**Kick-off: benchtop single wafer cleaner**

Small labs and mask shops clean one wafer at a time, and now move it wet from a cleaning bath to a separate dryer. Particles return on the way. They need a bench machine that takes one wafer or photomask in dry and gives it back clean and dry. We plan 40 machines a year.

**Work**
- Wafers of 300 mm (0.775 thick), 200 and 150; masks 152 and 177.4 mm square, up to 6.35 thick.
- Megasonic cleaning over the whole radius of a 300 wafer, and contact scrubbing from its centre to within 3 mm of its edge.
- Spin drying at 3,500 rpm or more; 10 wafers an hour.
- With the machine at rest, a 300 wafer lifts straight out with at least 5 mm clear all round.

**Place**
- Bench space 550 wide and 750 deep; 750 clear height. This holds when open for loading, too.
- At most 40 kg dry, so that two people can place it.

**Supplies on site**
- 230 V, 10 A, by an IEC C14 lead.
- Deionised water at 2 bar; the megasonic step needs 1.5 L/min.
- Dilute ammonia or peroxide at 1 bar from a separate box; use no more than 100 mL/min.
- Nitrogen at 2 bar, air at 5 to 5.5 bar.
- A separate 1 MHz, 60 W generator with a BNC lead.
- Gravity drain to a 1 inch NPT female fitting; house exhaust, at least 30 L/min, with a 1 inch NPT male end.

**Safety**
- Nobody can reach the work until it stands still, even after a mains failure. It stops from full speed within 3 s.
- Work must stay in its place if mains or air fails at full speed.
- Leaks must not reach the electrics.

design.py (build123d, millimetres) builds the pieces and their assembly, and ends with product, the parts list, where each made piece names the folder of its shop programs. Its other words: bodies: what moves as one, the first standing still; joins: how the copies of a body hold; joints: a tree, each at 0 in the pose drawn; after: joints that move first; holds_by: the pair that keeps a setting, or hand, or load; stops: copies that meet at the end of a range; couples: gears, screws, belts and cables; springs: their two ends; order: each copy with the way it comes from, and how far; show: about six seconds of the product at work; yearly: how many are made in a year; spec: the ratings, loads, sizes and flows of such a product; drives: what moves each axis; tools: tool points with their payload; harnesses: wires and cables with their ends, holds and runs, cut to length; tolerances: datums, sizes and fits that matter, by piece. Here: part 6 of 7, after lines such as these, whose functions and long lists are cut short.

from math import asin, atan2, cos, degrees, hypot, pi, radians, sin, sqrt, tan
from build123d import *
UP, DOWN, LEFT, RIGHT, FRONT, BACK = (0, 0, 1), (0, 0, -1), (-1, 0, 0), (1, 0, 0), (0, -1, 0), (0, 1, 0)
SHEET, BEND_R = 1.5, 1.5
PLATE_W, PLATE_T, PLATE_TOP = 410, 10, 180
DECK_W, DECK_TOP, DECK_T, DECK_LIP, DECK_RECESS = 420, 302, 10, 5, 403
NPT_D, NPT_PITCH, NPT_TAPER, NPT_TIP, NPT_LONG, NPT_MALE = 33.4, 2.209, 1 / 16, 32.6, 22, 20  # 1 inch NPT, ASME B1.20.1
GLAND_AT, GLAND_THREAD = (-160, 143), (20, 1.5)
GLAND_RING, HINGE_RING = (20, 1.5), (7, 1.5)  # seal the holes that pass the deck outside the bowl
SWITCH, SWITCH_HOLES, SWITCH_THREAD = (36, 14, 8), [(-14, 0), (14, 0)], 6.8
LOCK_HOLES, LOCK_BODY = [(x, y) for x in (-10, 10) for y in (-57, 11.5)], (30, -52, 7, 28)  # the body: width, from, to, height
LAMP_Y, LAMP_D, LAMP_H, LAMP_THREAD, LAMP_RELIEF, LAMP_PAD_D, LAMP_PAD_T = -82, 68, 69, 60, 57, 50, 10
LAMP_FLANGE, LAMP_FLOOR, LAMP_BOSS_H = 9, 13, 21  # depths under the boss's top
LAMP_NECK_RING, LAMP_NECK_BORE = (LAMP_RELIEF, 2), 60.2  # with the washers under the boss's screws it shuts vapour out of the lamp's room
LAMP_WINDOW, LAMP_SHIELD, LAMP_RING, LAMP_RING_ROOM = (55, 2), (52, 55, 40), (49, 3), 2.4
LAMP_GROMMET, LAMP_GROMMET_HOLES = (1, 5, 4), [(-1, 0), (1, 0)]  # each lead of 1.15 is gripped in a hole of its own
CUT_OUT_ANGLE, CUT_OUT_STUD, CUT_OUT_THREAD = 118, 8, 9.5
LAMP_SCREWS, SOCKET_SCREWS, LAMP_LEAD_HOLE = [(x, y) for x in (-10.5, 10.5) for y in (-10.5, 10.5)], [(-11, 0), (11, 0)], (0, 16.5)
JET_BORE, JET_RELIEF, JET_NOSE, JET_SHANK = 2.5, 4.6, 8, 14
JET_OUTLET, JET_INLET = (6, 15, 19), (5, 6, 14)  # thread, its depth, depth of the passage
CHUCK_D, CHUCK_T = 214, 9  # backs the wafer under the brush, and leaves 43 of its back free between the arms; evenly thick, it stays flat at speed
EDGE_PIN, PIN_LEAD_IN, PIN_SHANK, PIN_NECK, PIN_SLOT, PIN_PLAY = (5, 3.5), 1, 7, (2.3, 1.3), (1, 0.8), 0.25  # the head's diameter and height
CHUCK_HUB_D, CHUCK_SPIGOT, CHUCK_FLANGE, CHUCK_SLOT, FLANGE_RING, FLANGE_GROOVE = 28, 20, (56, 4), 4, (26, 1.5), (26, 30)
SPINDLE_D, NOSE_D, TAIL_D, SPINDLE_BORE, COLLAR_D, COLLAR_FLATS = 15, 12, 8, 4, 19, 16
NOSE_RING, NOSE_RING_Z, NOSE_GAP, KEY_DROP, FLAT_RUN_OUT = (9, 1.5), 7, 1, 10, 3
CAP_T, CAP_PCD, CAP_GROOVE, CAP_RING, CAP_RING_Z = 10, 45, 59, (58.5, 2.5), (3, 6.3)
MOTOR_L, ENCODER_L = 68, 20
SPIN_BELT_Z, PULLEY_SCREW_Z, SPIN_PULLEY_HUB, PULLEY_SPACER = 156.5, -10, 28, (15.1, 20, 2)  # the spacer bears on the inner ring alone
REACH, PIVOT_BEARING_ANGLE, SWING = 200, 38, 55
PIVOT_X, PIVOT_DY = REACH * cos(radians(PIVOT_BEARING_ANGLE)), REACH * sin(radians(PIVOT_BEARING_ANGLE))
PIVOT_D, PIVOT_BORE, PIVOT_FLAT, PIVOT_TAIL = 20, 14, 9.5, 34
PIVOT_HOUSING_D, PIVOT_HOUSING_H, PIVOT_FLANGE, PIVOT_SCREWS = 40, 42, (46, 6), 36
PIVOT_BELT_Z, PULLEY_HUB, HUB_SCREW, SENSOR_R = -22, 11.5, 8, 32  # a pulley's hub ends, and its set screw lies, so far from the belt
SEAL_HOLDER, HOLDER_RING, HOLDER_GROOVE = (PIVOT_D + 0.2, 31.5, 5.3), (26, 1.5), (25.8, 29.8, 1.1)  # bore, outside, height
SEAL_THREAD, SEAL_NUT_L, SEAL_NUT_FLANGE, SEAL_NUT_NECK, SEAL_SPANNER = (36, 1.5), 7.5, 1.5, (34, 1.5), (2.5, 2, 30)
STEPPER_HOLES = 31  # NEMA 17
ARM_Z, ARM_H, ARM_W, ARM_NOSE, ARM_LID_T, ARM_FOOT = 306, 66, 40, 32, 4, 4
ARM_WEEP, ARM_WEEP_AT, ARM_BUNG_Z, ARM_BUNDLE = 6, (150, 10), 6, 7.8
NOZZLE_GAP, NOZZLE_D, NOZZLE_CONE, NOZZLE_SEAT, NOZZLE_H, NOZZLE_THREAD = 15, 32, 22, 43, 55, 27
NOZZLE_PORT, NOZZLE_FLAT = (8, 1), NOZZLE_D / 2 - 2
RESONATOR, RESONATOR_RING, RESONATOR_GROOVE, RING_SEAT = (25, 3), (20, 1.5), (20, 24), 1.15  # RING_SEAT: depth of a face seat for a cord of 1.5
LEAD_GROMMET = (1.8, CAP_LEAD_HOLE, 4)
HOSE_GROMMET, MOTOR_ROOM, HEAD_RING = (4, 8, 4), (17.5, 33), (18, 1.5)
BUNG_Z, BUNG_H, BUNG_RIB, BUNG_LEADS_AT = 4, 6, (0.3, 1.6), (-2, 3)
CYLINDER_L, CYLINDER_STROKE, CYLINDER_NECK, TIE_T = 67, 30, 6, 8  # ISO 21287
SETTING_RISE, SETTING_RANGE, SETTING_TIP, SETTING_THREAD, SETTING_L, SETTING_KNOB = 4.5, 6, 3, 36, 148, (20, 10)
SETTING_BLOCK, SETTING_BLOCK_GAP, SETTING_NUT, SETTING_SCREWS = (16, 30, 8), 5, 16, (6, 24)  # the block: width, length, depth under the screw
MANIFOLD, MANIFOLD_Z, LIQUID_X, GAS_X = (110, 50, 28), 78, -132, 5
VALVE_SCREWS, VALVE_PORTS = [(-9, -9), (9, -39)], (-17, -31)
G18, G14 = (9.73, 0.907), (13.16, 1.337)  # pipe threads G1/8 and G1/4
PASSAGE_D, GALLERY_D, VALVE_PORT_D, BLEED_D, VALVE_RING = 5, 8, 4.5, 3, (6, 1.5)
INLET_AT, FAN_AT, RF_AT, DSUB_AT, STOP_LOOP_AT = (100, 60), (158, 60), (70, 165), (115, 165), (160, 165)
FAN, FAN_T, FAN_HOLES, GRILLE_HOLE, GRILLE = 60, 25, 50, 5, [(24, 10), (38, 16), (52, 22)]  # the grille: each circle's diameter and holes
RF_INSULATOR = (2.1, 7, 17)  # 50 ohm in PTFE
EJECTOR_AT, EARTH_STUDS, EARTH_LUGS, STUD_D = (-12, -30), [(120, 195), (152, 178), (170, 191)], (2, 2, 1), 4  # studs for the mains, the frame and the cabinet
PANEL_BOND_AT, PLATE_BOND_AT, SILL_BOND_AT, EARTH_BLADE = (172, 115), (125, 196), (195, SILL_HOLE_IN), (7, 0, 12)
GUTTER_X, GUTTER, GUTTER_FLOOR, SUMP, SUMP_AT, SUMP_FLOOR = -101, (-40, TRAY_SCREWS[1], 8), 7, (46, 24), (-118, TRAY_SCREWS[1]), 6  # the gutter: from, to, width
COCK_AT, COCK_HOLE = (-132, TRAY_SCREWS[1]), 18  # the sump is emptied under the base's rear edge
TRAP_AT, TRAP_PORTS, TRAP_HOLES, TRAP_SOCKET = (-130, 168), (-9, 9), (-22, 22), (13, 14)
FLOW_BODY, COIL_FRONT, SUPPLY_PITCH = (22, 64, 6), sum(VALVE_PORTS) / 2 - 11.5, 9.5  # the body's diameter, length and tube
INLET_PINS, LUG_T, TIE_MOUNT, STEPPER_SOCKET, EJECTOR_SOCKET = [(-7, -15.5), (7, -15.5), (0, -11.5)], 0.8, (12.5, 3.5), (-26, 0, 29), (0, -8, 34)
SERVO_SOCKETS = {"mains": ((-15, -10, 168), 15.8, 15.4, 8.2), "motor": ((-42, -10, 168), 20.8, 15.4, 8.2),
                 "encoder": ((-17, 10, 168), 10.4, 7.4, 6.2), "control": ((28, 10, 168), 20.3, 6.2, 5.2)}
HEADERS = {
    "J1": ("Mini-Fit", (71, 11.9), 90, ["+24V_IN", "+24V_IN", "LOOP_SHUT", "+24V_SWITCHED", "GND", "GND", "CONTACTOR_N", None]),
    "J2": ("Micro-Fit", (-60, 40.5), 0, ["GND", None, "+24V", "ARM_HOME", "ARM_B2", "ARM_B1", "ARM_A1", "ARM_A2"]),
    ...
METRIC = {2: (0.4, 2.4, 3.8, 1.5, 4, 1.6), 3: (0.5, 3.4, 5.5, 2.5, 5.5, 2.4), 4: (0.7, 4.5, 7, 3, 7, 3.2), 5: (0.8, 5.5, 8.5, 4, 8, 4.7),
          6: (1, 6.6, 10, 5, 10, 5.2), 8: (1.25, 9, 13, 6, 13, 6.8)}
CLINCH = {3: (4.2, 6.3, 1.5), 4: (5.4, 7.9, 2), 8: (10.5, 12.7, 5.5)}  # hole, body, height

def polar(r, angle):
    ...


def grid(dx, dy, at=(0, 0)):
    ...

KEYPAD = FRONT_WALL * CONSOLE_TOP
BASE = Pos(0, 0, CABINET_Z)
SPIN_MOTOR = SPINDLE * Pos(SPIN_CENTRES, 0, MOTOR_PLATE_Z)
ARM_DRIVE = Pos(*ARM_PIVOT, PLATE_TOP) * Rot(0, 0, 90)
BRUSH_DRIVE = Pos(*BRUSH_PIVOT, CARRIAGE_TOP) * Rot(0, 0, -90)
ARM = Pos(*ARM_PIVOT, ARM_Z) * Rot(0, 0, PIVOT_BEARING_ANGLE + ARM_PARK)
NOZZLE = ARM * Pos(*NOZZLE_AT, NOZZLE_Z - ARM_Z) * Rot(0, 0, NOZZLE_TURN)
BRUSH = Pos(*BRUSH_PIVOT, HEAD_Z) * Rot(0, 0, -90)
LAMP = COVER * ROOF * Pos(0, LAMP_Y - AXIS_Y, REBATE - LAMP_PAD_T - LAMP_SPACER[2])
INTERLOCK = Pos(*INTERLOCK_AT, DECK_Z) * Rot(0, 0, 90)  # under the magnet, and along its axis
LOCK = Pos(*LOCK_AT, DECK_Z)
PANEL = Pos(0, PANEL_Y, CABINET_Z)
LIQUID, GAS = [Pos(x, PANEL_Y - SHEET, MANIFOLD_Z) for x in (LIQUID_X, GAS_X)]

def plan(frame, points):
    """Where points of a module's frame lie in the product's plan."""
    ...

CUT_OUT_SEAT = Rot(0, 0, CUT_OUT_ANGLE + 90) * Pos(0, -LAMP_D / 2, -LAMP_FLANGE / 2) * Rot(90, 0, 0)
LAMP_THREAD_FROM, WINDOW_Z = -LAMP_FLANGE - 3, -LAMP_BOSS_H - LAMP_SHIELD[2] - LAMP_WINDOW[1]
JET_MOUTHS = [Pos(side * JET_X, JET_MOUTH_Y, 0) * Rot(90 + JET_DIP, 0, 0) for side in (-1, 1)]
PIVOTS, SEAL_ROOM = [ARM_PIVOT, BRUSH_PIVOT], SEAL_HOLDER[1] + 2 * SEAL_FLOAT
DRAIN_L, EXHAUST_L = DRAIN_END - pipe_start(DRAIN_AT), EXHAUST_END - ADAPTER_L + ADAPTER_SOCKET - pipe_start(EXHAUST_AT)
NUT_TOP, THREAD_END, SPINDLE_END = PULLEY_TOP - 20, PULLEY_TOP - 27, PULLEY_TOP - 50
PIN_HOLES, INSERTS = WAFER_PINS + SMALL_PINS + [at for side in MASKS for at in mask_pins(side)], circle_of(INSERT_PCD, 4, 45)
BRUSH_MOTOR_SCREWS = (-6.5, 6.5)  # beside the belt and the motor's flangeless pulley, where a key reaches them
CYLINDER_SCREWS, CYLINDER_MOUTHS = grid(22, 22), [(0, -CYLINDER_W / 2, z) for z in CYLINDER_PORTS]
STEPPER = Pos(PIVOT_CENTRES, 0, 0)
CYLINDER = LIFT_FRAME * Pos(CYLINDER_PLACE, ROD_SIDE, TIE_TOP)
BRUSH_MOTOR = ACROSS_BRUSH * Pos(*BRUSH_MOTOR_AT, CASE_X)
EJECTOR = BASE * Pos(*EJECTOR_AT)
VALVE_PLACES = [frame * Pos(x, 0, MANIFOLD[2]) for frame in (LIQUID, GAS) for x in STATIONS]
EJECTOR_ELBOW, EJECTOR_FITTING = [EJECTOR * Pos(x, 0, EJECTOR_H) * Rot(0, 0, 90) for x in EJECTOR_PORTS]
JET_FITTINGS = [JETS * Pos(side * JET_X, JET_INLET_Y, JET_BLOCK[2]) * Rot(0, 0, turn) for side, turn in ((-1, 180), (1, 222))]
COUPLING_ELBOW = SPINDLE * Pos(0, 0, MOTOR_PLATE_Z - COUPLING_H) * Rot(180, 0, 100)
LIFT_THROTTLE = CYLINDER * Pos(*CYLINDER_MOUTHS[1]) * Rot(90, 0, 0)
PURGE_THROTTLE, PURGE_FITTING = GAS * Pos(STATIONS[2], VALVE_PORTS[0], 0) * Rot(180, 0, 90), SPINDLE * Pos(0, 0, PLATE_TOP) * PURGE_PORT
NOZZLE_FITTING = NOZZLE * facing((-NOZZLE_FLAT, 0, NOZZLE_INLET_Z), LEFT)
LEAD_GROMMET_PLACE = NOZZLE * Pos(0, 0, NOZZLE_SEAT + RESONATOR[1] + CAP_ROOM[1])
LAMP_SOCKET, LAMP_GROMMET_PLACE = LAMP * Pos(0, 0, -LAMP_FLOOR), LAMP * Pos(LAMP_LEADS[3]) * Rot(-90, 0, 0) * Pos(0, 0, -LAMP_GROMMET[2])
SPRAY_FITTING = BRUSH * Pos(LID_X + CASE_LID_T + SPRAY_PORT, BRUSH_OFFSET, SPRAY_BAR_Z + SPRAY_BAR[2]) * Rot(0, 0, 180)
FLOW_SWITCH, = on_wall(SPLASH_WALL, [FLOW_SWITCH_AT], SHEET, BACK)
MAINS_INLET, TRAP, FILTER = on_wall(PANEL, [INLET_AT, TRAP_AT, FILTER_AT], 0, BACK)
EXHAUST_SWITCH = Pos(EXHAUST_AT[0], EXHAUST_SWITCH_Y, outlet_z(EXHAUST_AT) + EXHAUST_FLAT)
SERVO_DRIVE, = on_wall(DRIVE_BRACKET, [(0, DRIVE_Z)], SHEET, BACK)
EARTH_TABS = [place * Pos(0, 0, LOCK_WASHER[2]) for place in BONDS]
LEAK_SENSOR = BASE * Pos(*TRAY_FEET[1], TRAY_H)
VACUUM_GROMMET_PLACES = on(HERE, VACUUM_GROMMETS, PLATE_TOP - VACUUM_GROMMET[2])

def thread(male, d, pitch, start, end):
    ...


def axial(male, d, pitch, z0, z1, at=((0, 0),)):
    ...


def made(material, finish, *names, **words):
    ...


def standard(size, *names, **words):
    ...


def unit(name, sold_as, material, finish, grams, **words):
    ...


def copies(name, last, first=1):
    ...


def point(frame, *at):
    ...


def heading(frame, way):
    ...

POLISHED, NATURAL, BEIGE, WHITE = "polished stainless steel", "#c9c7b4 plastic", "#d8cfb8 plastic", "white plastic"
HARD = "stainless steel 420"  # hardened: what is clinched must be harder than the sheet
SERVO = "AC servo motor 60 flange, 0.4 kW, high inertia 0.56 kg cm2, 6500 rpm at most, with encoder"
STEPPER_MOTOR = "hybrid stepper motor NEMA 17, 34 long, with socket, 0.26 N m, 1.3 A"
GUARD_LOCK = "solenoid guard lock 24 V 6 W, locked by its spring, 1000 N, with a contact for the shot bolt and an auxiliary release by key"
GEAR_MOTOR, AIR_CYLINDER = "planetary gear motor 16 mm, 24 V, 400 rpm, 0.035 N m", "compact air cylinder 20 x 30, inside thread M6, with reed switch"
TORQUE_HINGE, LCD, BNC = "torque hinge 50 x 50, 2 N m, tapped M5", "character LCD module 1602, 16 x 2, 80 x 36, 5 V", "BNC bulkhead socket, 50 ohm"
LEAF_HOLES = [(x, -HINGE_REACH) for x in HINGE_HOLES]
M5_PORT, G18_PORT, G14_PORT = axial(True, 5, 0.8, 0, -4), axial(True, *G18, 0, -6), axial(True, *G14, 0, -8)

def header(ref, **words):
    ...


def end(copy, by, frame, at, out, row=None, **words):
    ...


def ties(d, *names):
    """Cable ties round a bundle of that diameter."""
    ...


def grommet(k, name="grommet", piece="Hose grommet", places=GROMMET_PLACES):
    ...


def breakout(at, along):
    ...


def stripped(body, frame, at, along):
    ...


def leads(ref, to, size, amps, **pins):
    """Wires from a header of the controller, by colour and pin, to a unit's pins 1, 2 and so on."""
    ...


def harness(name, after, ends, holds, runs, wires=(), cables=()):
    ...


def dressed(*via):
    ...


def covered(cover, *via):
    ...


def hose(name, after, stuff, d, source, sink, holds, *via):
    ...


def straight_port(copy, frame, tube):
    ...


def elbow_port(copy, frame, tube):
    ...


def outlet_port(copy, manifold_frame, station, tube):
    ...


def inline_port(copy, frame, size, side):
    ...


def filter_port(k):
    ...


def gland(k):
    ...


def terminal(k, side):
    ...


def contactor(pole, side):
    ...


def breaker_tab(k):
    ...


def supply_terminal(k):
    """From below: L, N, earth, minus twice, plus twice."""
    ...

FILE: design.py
def inlet_tab(k):
    """IEC 60320 C14: 0 is line, 1 neutral, 2 earth."""
    return end("Mains inlet-1", "spade 4.8", MAINS_INLET, (*INLET_PINS[k], -32), DOWN)


def earth_lug(stud, k, out):
    return end(f"Earth stud-{stud}", "ring M4", BASE, (*EARTH_STUDS[stud - 1], METRIC[4][5] + k * LUG_T), out, UP)


def bonding_lead(name, k, lug, *via, **words):
    ends = {"stud": lug, "tab": end(f"Earth tab-{k}", "spade 6.3", EARTH_TABS[k - 1], EARTH_BLADE, UP, **words)}
    return harness(name, PANEL_DONE, ends, {}, [["stud", *via, "tab"]], [["PE", "stud.1", "tab.1", EARTH]])


def pivot_ends(k, frame):
    return {"motor": end(f"Stepper case-{k}", "JST PH 4", frame * STEPPER, STEPPER_SOCKET, LEFT, BACK),
            "home": end(f"Home sensor-{k}", "lead", frame, (-SENSOR_R, 0, 34 - PLATE_T), UP, BACK, pitch=1.4)}


def pivot_leads(ref):
    return leads(ref, "motor", "AWG24 flex", 1, blue=5, red=6, green=7, black=8) + leads(ref, "home", "AWG26 flex", 0.02, brown=3, black=4, blue=1)


LIVE, NEUTRAL, EARTH = [f"1 mm2 {colour}" for colour in ("brown", "blue", "green-yellow")]
COAX = [["RF", "1", "1", "white", 1.1], ["RF_RETURN", "2", "2", "black", 1.1]]  # its core and its screen
VALVES = dict(zip(("nozzle", "rinse", "chemical", "ejector", "lift", "nitrogen"), zip(copies("Liquid valve", 3) + copies("Gas valve", 3), VALVE_PLACES, (2, 3, 4, 7, 5, 6))))
PANEL_DONE, DRIVES_DONE = "Panel foot screw-3", "Upper post screw-4"

HARNESSES = [
    harness("Inlet earth", PANEL_DONE, {"inlet": inlet_tab(2), "stud": earth_lug(1, 0, FRONT)}, {}, [["inlet", 75, [106, 176, 88], [119, 168, 62], "stud"]], [["PE", "inlet.1", "stud.1", EARTH]]),
    harness("Rail earth", PANEL_DONE, {"stud": earth_lug(1, 1, LEFT), "t6": terminal(6, 1)}, {}, [["stud", 105, [82, 184, 50], [68, 145, 62], "t6"]], [["PE", "stud.1", "t6.1", EARTH]]),
    bonding_lead("Panel bond", 1, earth_lug(2, 0, polar(1, 80)), 130, [162, 200, 80], [172, 192, 135]),
    bonding_lead("Plate bond", 2, earth_lug(2, 1, polar(1, 215)), 120, [128, 168, 66], [125, 192, 105], after=DRIVES_DONE),
    bonding_lead("Cabinet bond", 3, earth_lug(3, 0, polar(1, 20)), 125, [199, 201, 64], [200, 200, 105], [222, 190, 104]),  # the bight lets the cabinet be lifted to unplug it
    harness("Mains", PANEL_DONE, {"l": inlet_tab(0), "n": inlet_tab(1), "t2": terminal(2, 1), "t4": terminal(4, 1)},
            {"y1": breakout((84, 170, 82), (-1, -1, 0)), "y2": breakout((64, 150, 74), (-1, -1, 0))},
            [["l", 36, "y1"], ["n", 27, "y1"], covered("sleeve", "y1", 31, "y2"), ["y2", 39, "t2"], ["y2", 34, "t4"]], [["L", "l.1", "t2.1", LIVE, 3.6], ["N", "n.1", "t4.1", NEUTRAL, 3.6]]),
    harness("Supply mains", PANEL_DONE,
            {"t1": terminal(1, 1), "t3": terminal(3, 1), "t5": terminal(5, 1), "l": supply_terminal(1), "n": supply_terminal(2), "pe": supply_terminal(3)}, ties(5.4, "mains"),
            [["t1", 53, [36, 135, 64], "mains"], ["t3", 65, [45, 139, 62], "mains"], ["t5", 75, [54, 142, 58], "mains"],
             ["mains", 100, [-35, 160, 60], [-48, 179, 72], "l"], ["mains", 105, [-35, 156, 64], [-44, 172, 82], [-51, 180, 87], "n"],
             ["mains", 115, [-35, 152, 66], [-43, 170, 91], [-51, 180, 96], "pe"]],
            [["L", "t1.1", "l.1", LIVE, 0.8], ["N", "t3.1", "n.1", NEUTRAL, 0.8], ["PE", "t5.1", "pe.1", EARTH]]),
    harness("Breaker feed", PANEL_DONE, {"t1": terminal(1, -1), "t3": terminal(3, -1), "q": breaker_tab(0), "k": contactor("N", 1)}, ties(4.5, "neutral"),
            [["t1", 75, [36, 52, 76], [26, 62, 96], "neutral"], ["t3", 90, [46, 48, 80], [30, 58, 101], "neutral"],
             ["neutral", 105, [22, 135, 92], [22, 162, 73], "q"], ["neutral", 95, [18, 124, 106], [2, 140, 102], [0, 138, 84], "k"]],
            [["L", "t1.1", "q.1", LIVE, 2.8], ["N", "t3.1", "k.1", NEUTRAL, 2.8]]),
    harness("Contactor feed", PANEL_DONE, {"q": breaker_tab(1), "k": contactor("L", 1)}, {}, [["q", 65, [16, 155, 68], "k"]], [["L_FUSED", "q.1", "k.1", LIVE, 2.8]]),
    harness("Servo mains", PANEL_DONE,
            {"l": contactor("L", -1), "n": contactor("N", -1), "t5": terminal(5, -1), "drive": end("Servo drive-1", "pluggable 5.08 3", SERVO_DRIVE, SERVO_SOCKETS["mains"][0], UP, RIGHT)},
            ties(5.4, "servo 1", "servo 2"),
            [["l", 95, [16, 42, 68], [46, 24, 54], "servo 1"], ["n", 100, [8, 40, 68], [42, 20, 54], "servo 1"], ["t5", 75, [58, 40, 60], "servo 1"],
             covered("sleeve", "servo 1", 80, [54, -38, 50], "servo 2", 125, [-16, -64, 56], [-24, -95, 70], [-16, -117, 80], "drive")],
            [["L_SERVO", "l.1", "drive.1", LIVE, 2.8], ["N_SERVO", "n.1", "drive.2", NEUTRAL, 2.8], ["PE", "t5.1", "drive.3", EARTH]]),
    harness("24 V", PANEL_DONE,
            {"J1": header("J1"), "plus": supply_terminal(6), "minus": supply_terminal(5), "a1": contactor("coil", 1), "a2": contactor("coil", -1),
             "k5": contactor("24 V", 1), "k6": contactor("24 V", -1)}, {**ties(5.4, "supply"), "y": breakout((-33, 25, 104), BACK)},
            [covered("ties", "J1", 95, [-27, -40, 119], [-30, -5, 110], "y", 70, "supply"), ["y", 45, [-27, 45, 86], "a2"], ["y", 51, [-15, 44, 88], "k6"],
             ["supply", 70, [-34, 125, 97], [-27, 135, 86], "a1"], ["supply", 85, [-32, 128, 101], [-16, 140, 90], "k5"],
             ["supply", 115, [-39, 150, 112], [-42, 172, 116], [-51, 182, 116], "minus"], ["supply", 120, [-39, 150, 118], [-42, 172, 125], [-51, 182, 126], "plus"]],
            [*leads("J1", "plus", "1 mm2", 5, red=1), *leads("J1", "minus", "1 mm2", 5, black=5), *leads("J1", "k5", "1 mm2", 4, red=2), *leads("J1", "k6", "1 mm2", 4, orange=4),
             *leads("J1", "a1", "AWG22", 0.13, violet=3), *leads("J1", "a2", "AWG22", 0.13, grey=7)]),
    harness("Servo control", PANEL_DONE, {"J8": header("J8"), "drive": end("Servo drive-1", "JST XH 7", SERVO_DRIVE, SERVO_SOCKETS["control"][0], UP, LEFT)}, {},
            [covered("twisted", "J8", 84, [-27, -169, 83], "drive")], leads("J8", "drive", "AWG24", 0.02, grey=1, red=2, black=3, green=4, yellow=5, white=6, violet=7)),
    harness("Sensors", PANEL_DONE,
            {"J9": header("J9", fitted_in_place=True), "vacuum": end("Vacuum ejector-1", "JST PH 4", EJECTOR, EJECTOR_SOCKET, FRONT, RIGHT),
             "leak": end("Leak sensor-1", "lead", LEAK_SENSOR, (-30, -7, 1), FRONT, RIGHT, pitch=1.5),
             "flow": end("Flow switch-1", "lead", FLOW_SWITCH, (0, 0, FLOW_BODY[0] + 1), UP, RIGHT, pitch=1.5)},
            {**ties(4.8, "sensors 1", "sensors 2"), **ties(3.8, "sensors 3"), **ties(3, "sensors 4")},
            [["J9", 55, [-43, -141, 62], [-52, -133, 51], "sensors 1", 34, "sensors 2", 110, [-62, -67, 53], [-76, -60, 56], [-104, -56, 63], "sensors 3"],
             ["sensors 2", 90, [-53, -60, 54], [-25, -54, 74], "vacuum"], ["sensors 3", 138, "sensors 4", 82, "leak"], ["sensors 3", 90, [-118, 5, 68], [-114, -10, 90], "flow"]],
            [*leads("J9", "vacuum", "AWG24", 0.05, brown=1, black=2, blue=3, grey=9), *leads("J9", "leak", "AWG24", 0.03, brown=4, black=5, blue=6),
             *leads("J9", "flow", "AWG24", 0.02, white=7, orange=8)]),
    harness("Valves", PANEL_DONE,
            {"J11": header("J11"), **{name: end(copy, "lead", frame, (0, COIL_FRONT, 45), FRONT, RIGHT, pitch=3) for name, (copy, frame, _) in VALVES.items()},
             "purge": end("Purge pressure switch-1", "lead", GAS, (MANIFOLD[0] / 2 + 10, VALVE_PORTS[0], MANIFOLD[2] / 2 + 6.5), UP, RIGHT, pitch=2),
             "fan": end("Fan-1", "lead", PANEL, (FAN_AT[0] - 20, -14, FAN_AT[1] + FAN / 2), UP, BACK, pitch=2)},
            {**ties(6.8, "valves 1", "valves 2", "valves 3", "riser"), **ties(4.8, "gas 1"), **ties(3.4, "gas 2"), **ties(2.4, "panel"),
             "y": breakout((-79, 192, 140), LEFT), "liquid": breakout((-100, 193, 136), LEFT)},
            [covered("ties", "J11", 90, [-33, -66, 66], [-38, -48, 56], [-54, -36, 51], "valves 1", 70, "valves 2", 120, [-50, 92, 51], "valves 3", 75, [-60, 192, 54], "riser"),
             ["riser", 65, [-63, 194, 128], "y", 23, "liquid"], ["y", 34, [-92, 188, 149], "chemical"],
             ["liquid", 50, [-122, 188, 146], "rinse"], ["liquid", 80, [-152, 186, 146], "nozzle"],
             ["riser", 95, [-58, 194, 128], [-36, 188, 149], "ejector"], ["riser", 75, [-56, 195, 127], "gas 1", 70, "gas 2", 85, [58, 205, 138], [66, 226, 150], "panel", 65, [125, 225, 154], "fan"],
             ["gas 1", 50, [-5, 188, 147], "lift"], ["gas 1", 80, [25, 186, 147], "nitrogen"], ["gas 2", 70, [62, 202, 128], [70, 216, 112], "purge"]],
            [*[wire for name, (_, _, pin) in VALVES.items() for wire in leads("J11", name, "AWG24", 0.2, red=pin + 8, black=pin)],
             *leads("J11", "purge", "AWG24", 0.01, brown=9, white=1), *leads("J11", "fan", "AWG24", 0.1, red=16, black=8)]),
    hose("Ejector air", PANEL_DONE, "PU", 6, outlet_port("Air outlet-1", GAS, 0, 6), elbow_port("Ejector elbow-1", EJECTOR_ELBOW, 6), ties(6, "air"),
         83, [-34, 135, 78], "air", 110, [-36, 30, 74]),
    hose("Water feed", PANEL_DONE, "PFA", 6, outlet_port("Water outlet-1", LIQUID, 0, 6), inline_port("Flow switch-1", FLOW_SWITCH, FLOW_BODY, -1), ties(6, "water"),
         145, "water", 47),

    harness("Spin motor", DRIVES_DONE,
            {"drive": end("Servo drive-1", "pluggable 5.08 4", SERVO_DRIVE, SERVO_SOCKETS["motor"][0], UP, RIGHT), "plug": end("Spin motor case-1", "mould", SPIN_MOTOR, (-10, -34.5, -33), LEFT)},
            ties(5.5, "motor"), [["drive", 120, [-24, -82, 86], [-18, -56, 101], "motor", 73, "plug"]],
            cables=[{"kind": "4x0.5 cable", "d": 5.5, "from": "drive", "to": "plug",
                     "cores": [["U", "1", "1", "brown", 2.8], ["V", "2", "2", "black", 2.8], ["W", "3", "3", "grey", 2.8], ["PE", "4", "4", "green-yellow", 0]]}]),
    harness("Spin encoder", DRIVES_DONE,
            {"drive": end("Servo drive-1", "Micro-Fit 2x3", SERVO_DRIVE, SERVO_SOCKETS["encoder"][0], UP, RIGHT), "motor": end("Spin motor case-1", "mould", SPIN_MOTOR, (10, -34.5, -MOTOR_L - ENCODER_L / 2), RIGHT)},
            ties(4.2, "loop", "encoder"), [["drive", 120, [-24, -114, 120], [-16, -109, 152], "loop", 112, "encoder", 135, [132, -55, 115], [146, -32, 92], [136, -23, 64], "motor"]],
            cables=[{"kind": "4x0.14 screened cable", "d": 4.2, "from": "drive", "to": "motor",
                     "cores": [["ENC_5V", "1", "1", "red", 0.1], ["ENC_0V", "2", "2", "black", 0.1], ["ENC_P", "5", "3", "green", 0.01], ["ENC_M", "6", "4", "yellow", 0.01]]}]),
    harness("Arm drive", DRIVES_DONE, {"J2": header("J2", keyed="marker sleeve ARM"), **pivot_ends(1, ARM_DRIVE)}, ties(4.2, "arm 1", "arm 2"),
            [covered("ties", "J2", 90, [-32, -176, 158], [-31, -168, 183], "arm 1", 60, "arm 2"), ["arm 2", 85, [-124, -100, 204], [-146, -87, 210], "motor"],
             ["arm 2", 95, [-122, -120, 200], [-136, -138, 218], [-152, -142, 218], "home"]], pivot_leads("J2")),
    harness("Swing drive", DRIVES_DONE, {"J3": header("J3", keyed="marker sleeve SWING"), **pivot_ends(2, BRUSH_DRIVE)},
            {**ties(5.5, "swing 1", "swing 2", "swing 3", "stepper"),
             "housing": {"by": "tape", "on": "Pivot housing-2", "at": point(BRUSH_DRIVE, 0, -PIVOT_HOUSING_D / 2 - 1.5, PIVOT_HOUSING_H - 4), "along": list(BACK)}},
            [covered("spiral", "J3", 90, [-32, -149, 158], [-28, -148, 183], "swing 1", 115, "swing 2", 105, "swing 3", 140, [PIVOT_X, 15, 207], "stepper"),
             ["stepper", 50, [PIVOT_X, 111, 207], "motor"], ["stepper", 65, [145, 106, 211], "housing", 55, [146, 164, 208], "home"]], pivot_leads("J3")),
    harness("Rear sockets", DRIVES_DONE,
            {"J5": header("J5"), "generator": end("Generator socket-1", "solder", PANEL, (DSUB_AT[0], -SHEET - 7, DSUB_AT[1]), FRONT, RIGHT, pitch=2.77),
             "stop": end("Stop loop socket-1", "solder", PANEL, (STOP_LOOP_AT[0], -10, STOP_LOOP_AT[1]), FRONT, RIGHT, pitch=3.5)}, ties(4.5, "rear 1", "rear 2", "rear 3"),
            [covered("twisted", "J5", 95, [-34, -86, 158], [-28, -85, 183], "rear 1", 130, [62, -55, 186], "rear 2", 150, "rear 3"),
             ["rear 3", 95, [102, 200, 202], "generator"], ["rear 3", 135, [100, 188, 196], [148, 202, 207], "stop"]],
            [*leads("J5", "generator", "AWG24", 0.02, white=3, brown=4, black=5, green=6, yellow=7), *leads("J5", "stop", "AWG24", 0.13, red=2, violet=1)]),
    hose("Lift air", DRIVES_DONE, "PU", 4, outlet_port("Gas outlet-1", GAS, 1, 4), elbow_port("Lift throttle-1", LIFT_THROTTLE, 4), ties(4, "lift"),
         120, [7, 144, 110], [10, 122, 150], "lift", 115, [58, 66, 148], [82, 66, 123]),
    hose("Nitrogen feed", DRIVES_DONE, "PFA", 4, outlet_port("Gas outlet-2", GAS, 2, 4), filter_port(0), {**ties(4, "nitrogen 1", "nitrogen 2"), **grommet(3)},
         135, [33, 146, 108], [14, 150, 145], "nitrogen 1", 90, [-66, 183, 162], "nitrogen 2", 140, [-136, 134, 156], [-176, 116, 150], "grommet", 125, [-180, 150, 202]),
    hose("Seal purge", DRIVES_DONE, "PU", 4, elbow_port("Purge throttle-1", PURGE_THROTTLE, 4), straight_port("Purge fitting-1", PURGE_FITTING, 4), grommet(4),
         150, [48, 168, 76], [56, 134, 118], "grommet", 100, [46, 96, 207]),

    harness("Cover switch", "Tub screw-4", {"J4": header("J4"), "switch": end("Cover interlock switch-1", "lead", INTERLOCK, (-SWITCH[0] / 2, 0, -SWITCH[2] / 2), LEFT, FRONT, pitch=1.5)},
            ties(4, "cover 1", "cover 2"),
            [covered("sleeve", "J4", 95, [-34, -109, 158], [-28, -110, 183], "cover 1", 110, [50, -140, 197], "cover 2", 145, [125, -180, 215], [133, -186, 275], "switch")],
            leads("J4", "switch", "AWG24", 0.13, white=1, brown=2, violet=5, grey=6)),
    harness("Cover lock", "Tub screw-4",
            {"J12": header("J12"), "lock": end("Cover lock body-1", "lead", LOCK, (0, LOCK_BODY[1] + 6, -LOCK_BODY[3]), DOWN, RIGHT, pitch=1.5)},
            ties(4, "lock 1", "lock 2"), [covered("sleeve", "J12", 132, [-31, -133, 158], [-28, -133, 190], [-5, -158, 197], "lock 1", 100, "lock 2", 110, [155, -188, 210], "lock")],
            leads("J12", "lock", "AWG24", 0.25, red=1, black=2, violet=3, grey=4)),
    harness("Exhaust switch", "Tub screw-4",
            {"J13": header("J13"), "switch": end("Exhaust flow switch-1", "lead", EXHAUST_SWITCH, (9, 0, 14), RIGHT, UP, pitch=1.5)},
            ties(4, "exhaust 1", "exhaust 2", "exhaust 3"),
            [covered("sleeve", "J13", 125, [-33, -162, 158], [-32, -159, 186], [-46, -138, 194], "exhaust 1", 150, [-50, -64, 194], [-53, 10, 186], "exhaust 2", 142, [-42, 82, 192],
                     "exhaust 3", 95, [-36, 205, 212], "switch")],
            leads("J13", "switch", "AWG24", 0.2, brown=1, blue=2, orange=3, white=4)),
    harness("Chuck vacuum", "Tub screw-4",
            {"chuck": elbow_port("Coupling elbow-1", COUPLING_ELBOW, 6), "ejector": straight_port("Ejector fitting-1", EJECTOR_FITTING, 6),
             **{name: end("Vacuum trap-1", "fitting", TRAP, (x, 0, -TRAP_SOCKET[1]), DOWN) for name, x in zip(("wet", "dry"), TRAP_PORTS)}},
            {**grommet(1, "up", "Vacuum grommet", VACUUM_GROMMET_PLACES), **grommet(2, "down", "Vacuum grommet", VACUUM_GROMMET_PLACES), **ties(12, "vacuum 1", "vacuum 2")},
            [["chuck", 110, [-8, -36, 112], "up", 125, [-34, -36, 206], [-62, -12, 195], "vacuum 1", 120, [-92, 74, 206], "vacuum 2", 105, "wet"],
             ["ejector", 95, "down", 150, [-22, -46, 217], [-62, -26, 202], "vacuum 1"], ["vacuum 2", 110, [-122, 178, 211], "dry"]],
            cables=[{"kind": "PU hose", "colour": "blue", "d": 6, "from": start, "to": finish} for start, finish in (("chuck", "wet"), ("dry", "ejector"))]),

    harness("Nozzle feed", "Nozzle set screw-1",
            {"in": inline_port("Flow switch-1", FLOW_SWITCH, FLOW_BODY, 1), "out": straight_port("Nozzle fitting-1", NOZZLE_FITTING, 6),
             "socket": end("RF contact-1", "solder", PANEL, (RF_AT[0], -10, RF_AT[1]), FRONT),
             "screen": end("RF socket-1", "solder", PANEL, (RF_AT[0] - RF_INSULATOR[1] / 2 - 1.5, -10, RF_AT[1]), FRONT),
             "rear": stripped("frame", PANEL, (RF_AT[0] - 3, -32, RF_AT[1]), FRONT), "front": stripped("nozzle arm", ARM, (REACH - 24, 7, ARM_H - 4.5), RIGHT),
             "disc": end("Piezo disc-1", "solder", NOZZLE, (0, 0, NOZZLE_SEAT + RESONATOR[1] + 2), UP, BACK, pitch=3, after="@transducer")},
            {**ties(1.8, "rf 1", "rf 2", "rf 3"), **ties(ARM_BUNDLE, "feed", "arm"),
             "bung": {"by": "Arm bung-1", "at": point(ARM, 0, 0, ARM_BUNG_Z + BUNG_H / 2), "along": list(UP)},
             "cap": {"by": "Lead grommet-1", "at": point(LEAD_GROMMET_PLACE, 0, 0, LEAD_GROMMET[2] / 2), "along": list(DOWN)}},
            [["in", 45, "feed", 332, [-100, -132, 86], [-140, -130, 92], point(ARM_DRIVE, 0, 0, -PIVOT_TAIL - 15), "bung", 118, point(ARM, 24, 3, 52),
              "arm", 100, point(ARM, 140, 11, 32), "out"],
             ["socket", 22, "rear"], ["screen", 22, "rear"],
             ["rear", 85, [52, 176, 196], "rf 1", 145, [10, 95, 185], "rf 2", 145, [-102, 70, 184], [-106, 68, 145], [-86, 58, 120], "rf 3", 140, [-81, -45, 117], "feed"],
             ["arm", 100, "front"], ["front", 32, "cap", 8, "disc"]],
            [[net, f"{start}.{pin}", to, f"AWG26 PTFE {colour}", amps]
             for (net, pin, _, colour, amps), tag in zip(COAX, ("socket.1", "screen.1")) for start, to in (("rear", tag), ("front", f"disc.{pin}"))],
            [{"kind": "PFA hose", "colour": "white", "d": 6, "from": "in", "to": "out"}, {"kind": "RG178 coax", "d": 1.8, "from": "rear", "to": "front", "cores": COAX}]),
    harness("Brush motor", "Hub set screw-2",
            {"J10": header("J10", fitted_in_place=True), "reed": end("Lift cylinder body-1", "lead", CYLINDER, (19.5, 0, 30), DOWN, BACK, pitch=1.5),
             "motor": end("Brush motor case-1", "solder", BRUSH_MOTOR, (*polar(8, -120), -26), FRONT, UP, pitch=1.5, after="Brush motor case-1")},
            {**ties(2.6, "brush 1", "brush 2", "brush 3"), "bung": {"by": "Shaft bung-1", "at": point(BRUSH, *BUNG_LEADS_AT, BUNG_Z + BUNG_H / 2), "along": list(UP)}},
            [["J10", 60, [-40, -105, 62], "brush 1", 115, [40, -70, 48], "brush 2", 125, [160, -38, 48], "brush 3"], ["brush 3", 130, [158, 52, 55], [138, 80, 68], [118, 86, 73], "reed"],
             covered("twisted", "brush 3", 385, [174, 80, 86], [164, 124, 98], point(BRUSH_DRIVE, 0, 3, -PIVOT_TAIL), "bung"), ["bung", 14, "motor"]],
            [*leads("J10", "reed", "AWG24", 0.01, blue=1, brown=2), *leads("J10", "motor", "AWG26 PTFE", 0.3, red=4, black=5)]),
    hose("Chemical", "Lower hinge screw-4", "PFA", 4, outlet_port("Liquid outlet-2", LIQUID, 2, 4), elbow_port("Jet fitting-1", JET_FITTINGS[0], 4), {**gland(1), **grommet(2), **ties(4, "jet 1")},
         125, [-108, 140, 106], "grommet", 150, "gland", 160, [-152, 146, 366], [-118, 160, 378], "jet 1", 64),
    hose("Nitrogen", "Lower hinge screw-4", "PFA", 4, filter_port(1), elbow_port("Jet fitting-2", JET_FITTINGS[1], 4), {**gland(0), **ties(4, "jet 2")},
         150, [-168, 175, 228], "gland", 157, [-148, 140, 360], [-114, 158, 362], "jet 2", 105, [-40, 148, 372], [-8, 136, 379]),
    # The brush's hose rises over the drip tray and crosses inside the cover: it passes no electrics, and flexes only over the tub
    hose("Brush water", "Lower hinge screw-4", "PFA", 4, outlet_port("Liquid outlet-1", LIQUID, 1, 4), elbow_port("Spray bar fitting-1", SPRAY_FITTING, 4),
         {**gland(3), **grommet(1), **ties(4, "water 1", "water 2", "water 3")},
         120, [-138, 142, 108], "grommet", 145, "gland", 140, [-144, 146, 346], [-114, 160, 349], "water 1", 130, [-14, 169.5, 338], "water 2",
         155, [90, 162, 352], [118, 144, 382], "water 3", 130, point(BRUSH, 24, 12, 54)),
    harness("Lamp", "Lower hinge screw-4",
            {"J6": header("J6", fitted_in_place=True), "cutout": end("Thermal cut-out-1", "lead", LAMP * CUT_OUT_SEAT, (0, 0, 8), UP, RIGHT, pitch=1.6),
             **{f"socket{k}": end("Lamp socket-1", "spring", LAMP_SOCKET, (x, 7.4, -5), BACK, after="Lamp socket screw-2") for k, (x, _) in enumerate(LAMP_GROMMET_HOLES, 1)}},
            {**gland(2), **ties(3, "lamp 1", "lamp 2", "bowl", "lamp 3", "lamp 4", "lamp 5"),
             **{f"boss {k}": {"by": "Lamp grommet-1", "at": point(LAMP_GROMMET_PLACE, *at, LAMP_GROMMET[2] / 2), "along": heading(LAMP, FRONT)}
                for k, at in enumerate(LAMP_GROMMET_HOLES, 1)}},
            [covered("sleeve", "J6", 85, [-32, -64, 158], [-31, -66, 183], "lamp 1", 130, [-84, -45, 186], "lamp 2", 140, [-112, 90, 196], [-152, 116, 208], "bowl", 80, "gland",
                     168, [-160, 140, 372], [-125, 155, 392], "lamp 3", 85, [-48, 158, 390], "lamp 4", 125, [-20, 50, 395], "lamp 5"),
             *[[start, 57, f"boss {k}", 35, point(LAMP, x, 20, -LAMP_FLANGE / 2), point(LAMP_SOCKET, x, LAMP_LEAD_HOLE[1]), point(LAMP_SOCKET, x, 12, -5), f"socket{k}"]
               for k, start, (x, _) in zip((1, 2), ("cutout", "lamp 5"), LAMP_GROMMET_HOLES)], ["lamp 5", 57, "cutout"]],
            [["+24V_LAMP", "J6.1", "cutout.1", "AWG22 PTFE red", 2.1], ["LAMP_FEED", "cutout.2", "socket1.1", "AWG22 PTFE orange", 2.1],
             ["LAMP_N", "J6.2", "socket2.1", "AWG22 PTFE black", 2.1]]),
    harness("Keypad", "@cabinet", {"J7": header("J7", exit=list(FRONT)), "keypad": {"board": "Keypad board-1", "ref": "J1", "exit": heading(KEYPAD, BACK), "after": "Keypad screw-6"}}, {},
            [dressed("J7", 291, [-51, -212, 95], [70, -212, 95], [70, -224, 95], [0, -224, 95], [0, -224, 69], [0, -246, 69], "keypad")],  # the bight lets the cabinet be lifted to unplug it
            cables=[{"kind": "ribbon 10-way", "from": "J7", "to": "keypad", "cores": [[net, str(pin), str(pin), "grey", 0.1] for pin, net in enumerate(HEADERS["J7"][3], 1)]}]),
]

product = {
    "name": "Benchtop single wafer cleaner",
    "yearly": 40,
    "pieces": {
        **made("stainless steel 304", POLISHED, "Front panel", "Rear panel", "Side panel", "Right side panel", "Console top", "Console skirt"),
        **made("stainless steel 304", "stainless steel", "Console floor", "Base plate", "Service panel", "Splash wall", "Drive bracket", "Hinge plate",
               "Bearing spacer", "Guide rod", "Lift spring", "Setting spring"),
        **made("stainless steel 303", "stainless steel", "Depth setting screw", threads=axial(True, 8, METRIC[8][0], 0, SETTING_THREAD)),
        **made("stainless steel 316L", "stainless steel", "Arm shaft", "Brush shaft", "Pivot hub", "Chuck hub"),
        **made("stainless steel 316L", "stainless steel", "Spindle", threads=axial(True, SPINDLE_D, 1, THREAD_END, NUT_TOP)),
        **made("stainless steel 430", "stainless steel", "Stop dog"),
        **made("aluminium 6061-T6", "aluminium", "Frame post", "Spindle housing", "Motor plate", "Motor spacer", "Pivot housing", "Tie plate", "Gas manifold", "Lamp shield",
               "Vacuum coupling"),
        **made("aluminium 6061-T6", "aluminium", "Setting block", threads=[thread(False, 8, METRIC[8][0], (0, 0, 0), (0, SETTING_NUT, 0))]),
        **made("aluminium 6061-T6", "aluminium", "Drive plate", threads=axial(False, 8, 1, 0, -PLATE_T, plan(ARM_DRIVE, [(-SENSOR_R, 0)]))),
        **made("aluminium 6061-T6", "aluminium", "Lift carriage", threads=axial(False, 8, 1, 0, -PLATE_T, [(-SENSOR_R, 0)])),
        **made("PP", NATURAL, "Cover top", "Cover front", "Cover back", "Cover side", "Hinge bar", "Magnet block", "Lock tongue", "Bowl wall", "Bowl floor", "Bowl boss",
               "Lamp pad", "Standpipe", "Tub leg", "Outlet block", "Nozzle arm", "Arm lid", "Brush head"),
        **made("PP", NATURAL, "Drip tray", threads=axial(False, *G18, 0, SUMP_FLOOR, [COCK_AT])),
        **made("PP", NATURAL, "Deck", threads=axial(False, *SEAL_THREAD, DECK_T + DECK_LIP, DECK_T + DECK_LIP - SEAL_NUT_L - 2, PIVOTS)),
        **made("PP", NATURAL, "Seal nut", threads=axial(True, *SEAL_THREAD, -SEAL_NUT_L, -SEAL_NUT_NECK[1])),
        **made("PTFE", WHITE, "Seal holder"),
        **made("PP", NATURAL, "Chuck", threads=axial(False, 3, METRIC[3][0], 0, -CHUCK_T, PIN_HOLES)),
        **made("PEEK", BEIGE, "Edge pin", threads=axial(True, 3, METRIC[3][0], -PIN_SHANK, -PIN_NECK[1])),
        **made("PP", "black plastic", "Cover grip"),
        **made("PTFE", WHITE, "Lamp boss", threads=axial(True, LAMP_THREAD, 2, -LAMP_BOSS_H, LAMP_THREAD_FROM)),
        **made("PTFE", WHITE, "Lamp housing", threads=axial(False, LAMP_THREAD, 2, LAMP_THREAD_FROM, -LAMP_BOSS_H - 1)),
        **made("PP", NATURAL, "Jet block", threads=[thread(False, 6, 1, mouth.position, point(mouth, 0, 0, -JET_OUTLET[1])) for mouth in JET_MOUTHS]),
        **made("PEEK", BEIGE, "Jet tip", "Chemical tip", threads=axial(True, 6, 1, -JET_SHANK, -2)),
        **made("PP", NATURAL, "Drain pipe", threads=axial(True, NPT_D, NPT_PITCH, DRAIN_L, DRAIN_L - NPT_MALE)),
        **made("PP", NATURAL, "Exhaust pipe"),
        **unit("Exhaust adapter", "female adapter, 1 inch fusion socket x 1 inch NPT, PP", "PP", NATURAL, 27, threads=axial(False, NPT_D, NPT_PITCH, 0, -NPT_LONG)),
        **made("PVDF", WHITE, "Labyrinth cap", "End bracket", "Liquid manifold", "Belt case", "Case lid", "Spray bar"),
        **made("PEEK", BEIGE, "Roller shaft", "Brush mandrel"),
        **made("PCTFE", WHITE, "Nozzle body", threads=axial(False, NOZZLE_THREAD, 1, NOZZLE_H, NOZZLE_SEAT + RESONATOR[1] + 2)),
        **made("PCTFE", WHITE, "Nozzle cap", threads=axial(True, NOZZLE_THREAD, 1, 2, 12)),
        **made("rubber EPDM", "black rubber", "Case gasket"),
        **made("PC", "#12288c plastic", "Keypad overlay"),
        **made("PC", "clear", "Display window"),
        **made("foam", "grey plastic", "Deck gasket"),
        **made("FR4", "green", "Keypad board", "Controller board"),

        # Set screws and the drives' screws take thread lock where they go into metal; plugs, jets and pipe threads take PTFE tape
        **standard("ISO7380 M3x5", "Supply screw"),
        **standard("ISO7380 M3x6", "Keypad screw", "Controller screw", "Socket screw"),
        **standard("ISO7380 M3x8", "Inlet screw", "Wall screw"),
        **standard("ISO7380 M3x10", "Arm lid screw"),
        **standard("ISO7380 M4x6", "Base screw"),
        **standard("ISO7380 M4x8", "Console screw", "Rear screw", "Ejector screw", "Trap screw", "Filter screw"),
        **standard("ISO7380 M4x10", "Cabinet screw", "Manifold screw", "Drive screw", "Panel foot screw", "Earth screw", "Chuck hub screw"),
        **standard("ISO7380 M4x25", "Leak sensor screw"),
        **standard("ISO7380 M5x16", "Tie plate screw"),
        **standard("ISO4017 M5x20", "Lower hinge screw"),
        **standard("ISO4017 M5x25", "Upper hinge screw"),
        **standard("ISO4017 M6x25", "Tub screw"),
        **standard("ISO4762 M2x6", "Brush motor screw"),
        **standard("ISO4762 M2x12", "Display screw"),
        **standard("ISO4762 M3x10", "Lamp socket screw"),
        **standard("ISO4762 M3x12", "Valve screw"),
        **standard("ISO4762 M3x14", "Stepper screw", "Interlock screw"),
        **standard("ISO4762 M3x16", "Labyrinth screw", "Hub screw", "Lower case screw"),
        **standard("ISO4762 M3x20", "Dog clamp screw"),
        **standard("ISO4762 M3x30", "Lamp boss screw", "Case screw"),
        **standard("ISO4762 M4x12", "Coupling screw", "Pivot housing screw"),
        **standard("ISO4762 M4x20", "Bracket screw", "Tray screw"),
        **standard("ISO4762 M4x30", "Fan screw"),
        **standard("ISO4762 M5x16", "Spindle housing screw"),
        **standard("ISO4762 M5x20", "Spin motor screw", "Guide rod screw", "Setting block screw"),
        **standard("ISO4762 M5x40", "Motor plate screw"),
        **standard("ISO4762 M6x16", "Lower post screw"),
        **standard("ISO4762 M6x20", "Upper post screw", "Piston rod screw"),
        **standard("ISO4026 M3x5", "Stepper set screw"),
        **standard("ISO4026 M4x6", "Spin pulley set screw", "Pivot set screw"),
        **standard("ISO4026 M5x12", "Spray bar plug"),
        **standard("ISO4026 M5x10", "Hub set screw", "Nozzle set screw"),
        **standard("ISO4026 M5x25", "Depth stop screw"),
        **standard("ISO4032 M2", "Display nut"),
        **standard("ISO4032 M3", "Socket nut"),
        **standard("ISO4032 M4", "Fan nut", "Earth nut"),
        **standard("ISO4032 M5", "Spin motor nut"),
        **standard("ISO4035 M4", "Buffer lock nut"),
        **standard("ISO4035 M5", "Depth stop lock nut"),
        **standard("ISO7089 M3", "Stepper washer"),
        **standard("ISO7089 M5", "Spin motor washer"),
        **standard("ISO7093 M6", "Tub washer"),
        **standard("ISO4035 M8", "Foot lock nut"),
        **standard("ISO4035 M8x1", "Sensor nut"),
        **standard("ISO2338 6x16", "Stop pin"),
        **standard("INSERT M4x6", "Chuck insert"),
        **standard("CLINCH M3", "Wall nut", material=HARD),
        **standard("CLINCH M4", "Cabinet nut", "Console nut", "Panel nut", "Drive nut", material=HARD),
        **standard("STANDOFF M3x16", "Keypad standoff", material=HARD),
        **standard("STANDOFF M3x10", "Controller standoff", material=HARD),
        **standard("STUD M4x16", "Earth stud", material=HARD),
        **standard("STUD M4x10", "Bonding stud", material=HARD),
        **standard("BEARING 6002", "Spindle bearing inner", "Spindle bearing outer", material="stainless steel 440C"),  # both sizes shielded and greased for life
        **standard("BEARING 6804", "Pivot bearing inner", "Pivot bearing outer", material="stainless steel 440C"),
        **{name: {"bought": "ORING {}x{}".format(*size), "material": f"rubber {compound}", "finish": "black rubber"} for name, size, compound in (
            ("Chuck hub O-ring", FLANGE_RING, "FKM"), ("Nose O-ring", NOSE_RING, "FKM"), ("Labyrinth O-ring", CAP_RING, "EPDM"), ("Holder O-ring", HOLDER_RING, "EPDM"),
            ("Resonator O-ring", RESONATOR_RING, "FFKM"), ("Port O-ring", VALVE_RING, "FFKM"), ("Head O-ring", HEAD_RING, "EPDM"), ("Lamp O-ring", LAMP_RING, "FKM"),
            ("Gland O-ring", GLAND_RING, "EPDM"), ("Hinge O-ring", HINGE_RING, "EPDM"), ("Lamp neck O-ring", LAMP_NECK_RING, "FKM"))},
        "Cover magnet": {"bought": "MAGNET 10x5", "material": "samarium cobalt"},  # bears the heat of the weld that shuts it in

        # Fan, valves, switches and contactor move inside, but are drawn as one piece each, the valves open
        **unit("Side handle", "snap-in recessed pull 100 x 40", "PA6", "black plastic", 22),
        **unit("Cable bush", "snap bush for a hole of 32", "PA6", "black plastic", 2),
        **unit("Sensor bush", "snap bush for a hole of 12", "PA6", "black plastic", 0.6),
        **unit("Tie mount", "self-adhesive cable tie mount 12.5 x 12.5", "PA6", WHITE, 0.25),
        **unit("Cover saddle", "cable tie mount 12.5 x 12.5", "PP", WHITE, 0.2),
        **unit("Terminal bridge", "plug-in bridge for two terminals, pitch 5.2", "copper", "red plastic", 0.8),
        **unit("Key switch", "tact switch 6 x 6 x 16, 1.6 N", "PA6", "black plastic", 0.4),
        **unit("Display", LCD, "FR4 and steel", "#2c3326 paint", 22),
        **unit("Display glass", LCD, "glass", "#4d6a1c plastic", 10),
        **unit("Display spacer", "spacer sleeve M2 x 5", "PA6", WHITE, 0.1),
        **unit("Hinge fixed leaf", TORQUE_HINGE, "stainless steel 316", "black paint", 70, threads=axial(False, 5, 0.8, -6.5, -0.5, LEAF_HOLES)),
        **unit("Hinge moving leaf", TORQUE_HINGE, "stainless steel 316", "black paint", 55, threads=axial(False, 5, 0.8, 6.5, 0.5, LEAF_HOLES)),
        **unit("Upper hinge sleeve", "spacer sleeve 5.3 x 7 x 14.9", "stainless steel 316", "stainless steel", 2),
        **unit("Lower hinge sleeve", "spacer sleeve 5.3 x 7 x 9.9", "stainless steel 316", "stainless steel", 1.3),
        **unit("Tray sleeve", "spacer sleeve 4.3 x 7 x 13.5", "stainless steel 316", "stainless steel", 2.6),
        **unit("Cover interlock switch", "magnetic safety switch 24 V, two contacts", "PBT-GF30", "red plastic", 15),
        **unit("Cover lock body", GUARD_LOCK, "PBT-GF30", "red plastic", 110),
        **unit("Cover lock bolt", GUARD_LOCK, "stainless steel 430", "stainless steel", 30),
        **unit("Exhaust flow switch", "thermal air flow switch G1/8, 0.9 m/s, 24 V, with relay contact", "PVDF", WHITE, 30, threads=G18_PORT),
        **unit("Lamp socket", "ceramic lamp holder GU5.3 with push-in terminals", "steatite", "white ceramic", 6),
        **unit("Infrared lamp", "halogen lamp MR16 with gold reflector, 24 V 50 W", "glass", "chrome", 28),
        **unit("Lamp window", "quartz window 55 x 2", "quartz glass", "clear", 10),
        **unit("Lamp spacer", "ceramic spacer sleeve 3.2 x 7 x 8", "steatite", "white ceramic", 0.65),
        **unit("Lamp grommet", "ribbed sealing insert with head, 5 x 4, with two holes of 1", "rubber FKM", "black rubber", 0.1),
        **unit("Thermal cut-out", "sealed bimetal cut-out 90 C, stud M4, 24 V 2.5 A", "stainless steel 316", "stainless steel", 4, threads=axial(True, 4, 0.7, 0, -CUT_OUT_STUD)),
        **unit("Jet fitting", "PFA tube elbow M5, 4 mm", "PFA", WHITE, 3, threads=M5_PORT),
        **unit("Deck gland", "cable gland M20 with four holes", "PVDF", WHITE, 10, threads=axial(True, *GLAND_THREAD, 0, -9)),
        **unit("Lip seal", "shaft seal 20 x 28 x 4", "rubber FKM", "black rubber", 2),
        **unit("Roller seal", "shaft seal 6 x 10 x 2", "rubber FKM", "black rubber", 0.4),
        **unit("Coupling seal", "dry-running PTFE lip shaft seal 8 x 18 x 5, for vacuum, 15 m/s", "PTFE", "dark grey plastic", 2),
        **unit("Lead grommet", "ribbed sealing insert with head, 1.8 x 5 x 4", "rubber EPDM", "black rubber", 0.1),
        **unit("Hose grommet", "ribbed sealing insert with head, 4 x 8 x 4", "rubber EPDM", "black rubber", 0.2),
        **unit("Vacuum grommet", "ribbed sealing insert with head, 6 x 10 x 4", "rubber EPDM", "black rubber", 0.3),
        **unit("Shaft bung", "ribbed cable insert 6 long for a bore of 14, with two holes", "rubber EPDM", "black rubber", 0.9),
        **unit("Arm bung", "ribbed cable insert 6 long for a bore of 14, closed-cell sponge, slit", "rubber EPDM", "black rubber", 0.3),
        **unit("Levelling foot", "stainless machine foot, stud M8 x 40, rubber sole of 40", "stainless steel 304", "black plastic", 37, threads=axial(True, 8, 1.25, 24, 64)),
        **unit("Foot nut", "self-clinching nut M8", HARD, "stainless steel", 3.5, threads=axial(False, 8, 1.25, CLINCH[8][2], -0.9)),
        **unit("Preload wave washer", "wave washer for a bearing of 32, free height 3.5, 60 N", "stainless spring steel 301", "stainless steel", 0.8),  # drawn flat
        **unit("Spindle key", "parallel key DIN 6885 A 5 x 5 x 14", "stainless steel 316", "stainless steel", 2.5),
        **unit("Spindle pulley", "timing pulley HTD 3M, 42 teeth, 9 mm belt, hub 28, bore 15, keyed", "aluminium 6061-T6", "aluminium", 43),
        **unit("Pulley spacer", "ground spacer ring 15 x 20 x 2", "stainless steel 304", "stainless steel", 2.1),
        **unit("Spin motor pulley", "timing pulley HTD 3M, 28 teeth, 9 mm belt, bore 14, keyed", "aluminium 6061-T6", "aluminium", 22,
               threads=[thread(False, 4, 0.7, (0, 14, PULLEY_SCREW_Z), (0, 7, PULLEY_SCREW_Z))]),
        **unit("Spin belt", "timing belt HTD 3M, 3 mm pitch, 9 wide, 300 long", "rubber", "black rubber", 6, flexible=True),
        **unit("Spindle lock nut", "self-locking bearing nut M15 x 1", "stainless steel 304", "stainless steel", 11, threads=axial(False, SPINDLE_D, 1, 0, 5)),
        **unit("Sealing washer", "bonded seal M3, 3.1 x 6.4 x 1, with FKM lip", "stainless steel 316", "stainless steel", 0.15),
        **unit("Lamp sealing washer", "bonded seal M3, 3.1 x 6.4 x 1, with FKM lip", "stainless steel 316", "stainless steel", 0.15),
        **unit("Purge fitting", "push-in fitting M5, 4 mm tube", "brass CW617N", "nickel", 3, threads=M5_PORT),
        **unit("Chuck screw", "vented button head screw M5 x 12 with locking patch", "stainless steel 316L", "stainless steel", 2.4, threads=axial(True, 5, 0.8, 0, -12)),
        **unit("Chuck O-ring", "hollow O-ring 120 x 3, wall 0.5, vented, 70 Shore A", "rubber FKM", "black rubber", 2.8),
        **unit("Wafer", "silicon wafer 300", "silicon", "#555a66 chrome", 128, prop=True),
        **unit("Spin motor case", SERVO, "aluminium and steel", "black paint", 985),
        **unit("Spin motor shaft", SERVO, "steel C45", "steel", 117),
        **unit("Pivot shim", "shim ring 20 x 1", "stainless steel 304", "stainless steel", 0.9),
        **unit("Pivot pulley", "timing pulley GT2, 60 teeth, 6 mm belt, bore 20", "aluminium 6061-T6", "aluminium", 28,
               threads=[thread(False, 4, 0.7, (-16, 0, -HUB_SCREW), (-10, 0, -HUB_SCREW))]),
        **unit("Stepper pulley", "flanged GT2 pulley with one set screw, 20 teeth, bore 5", "aluminium 6061-T6", "aluminium", 6, threads=[thread(False, 3, 0.5, (8, 0, HUB_SCREW), (2.5, 0, HUB_SCREW))]),
        **unit("Pivot belt", "timing belt GT2, 6 wide, 200 long", "rubber", "black rubber", 1.6, flexible=True),
        **unit("Home sensor", "inductive sensor M8, flush, 1.5 mm, PNP 24 V", "stainless steel 303", "stainless steel", 12, threads=axial(True, 8, 1, 0, 30)),
        **unit("Stepper case", STEPPER_MOTOR, "aluminium and steel", "black paint", 210, threads=axial(False, 3, 0.5, 0, 4.5, grid(STEPPER_HOLES, STEPPER_HOLES))),
        **unit("Stepper shaft", STEPPER_MOTOR, "stainless steel 303", "steel", 10),
        **unit("Resonator", "quartz disc 25 x 3, silvered on one face", "quartz glass", "clear", 3),
        **unit("Piezo disc", "piezo disc PZT 18 x 2 with wrap-around electrode, 1 MHz, 60 W", "ceramic", "silver", 4),
        **unit("Nozzle fitting", "PFA tube fitting M8 x 1, 6 mm", "PFA", WHITE, 3, threads=axial(True, *NOZZLE_PORT, 0, -5)),
        **unit("Brush motor case", GEAR_MOTOR, "steel", "steel", 28, threads=axial(False, 2, 0.4, 0, -4, [(x, 0) for x in BRUSH_MOTOR_SCREWS])),
        **unit("Brush motor shaft", GEAR_MOTOR, "stainless steel 303", "steel", 1.5),
        **unit("Brush motor pulley", "timing pulley GT2, 12 teeth, without flanges, D bore 3", "acetal (POM)", WHITE, 0.3),
        **unit("Roller pulley", "flanged timing pulley GT2, 12 teeth, D bore 4", "aluminium 6061-T6", "aluminium", 0.8),
        **unit("Brush belt", "timing belt GT2, 6 wide, 110 long", "rubber PU", "white rubber", 0.9, flexible=True),
        **unit("Brush sponge", "nubbed PVA sponge roller 20 x 9 x 154, nubs staggered", "foam", WHITE, 5),
        **unit("Spray bar fitting", "PFA tube elbow M5, 4 mm, with a restrictor of 1", "PFA", WHITE, 3, threads=M5_PORT),
        **unit("Guide bush", "sintered bush 10 x 14 x 25", "sintered bronze", "bronze", 13),
        **unit("Lift cylinder body", AIR_CYLINDER, "aluminium", "aluminium", 153, threads=[
            *axial(False, 5, 0.8, 0, 10, CYLINDER_SCREWS), *[thread(False, 5, 0.8, (x, y, z), (x, y + 5, z)) for x, y, z in CYLINDER_MOUTHS]]),
        **unit("Lift cylinder rod", AIR_CYLINDER, "stainless steel", "stainless steel", 33, threads=axial(False, 6, 1, CYLINDER_L + CYLINDER_NECK, CYLINDER_L - 6)),
        **unit("Lift throttle", "two-way needle throttle elbow M5 without check valve, 4 mm tube", "brass CW617N", "nickel", 7, threads=M5_PORT),
        **unit("Cylinder vent", "sintered breather M5", "brass CW617N", "brass", 1.5, threads=M5_PORT),
        **unit("Purge throttle", "flow control elbow M5, 4 mm tube", "brass CW617N", "nickel", 7, threads=M5_PORT),
        **unit("Manifold plug", "screw plug G1/8", "PVDF", WHITE, 0.7, threads=G18_PORT),
        **unit("Liquid valve", "solenoid diaphragm valve 2/2, flanged, DN 4, 24 V 5 W", "PTFE", WHITE, 110),
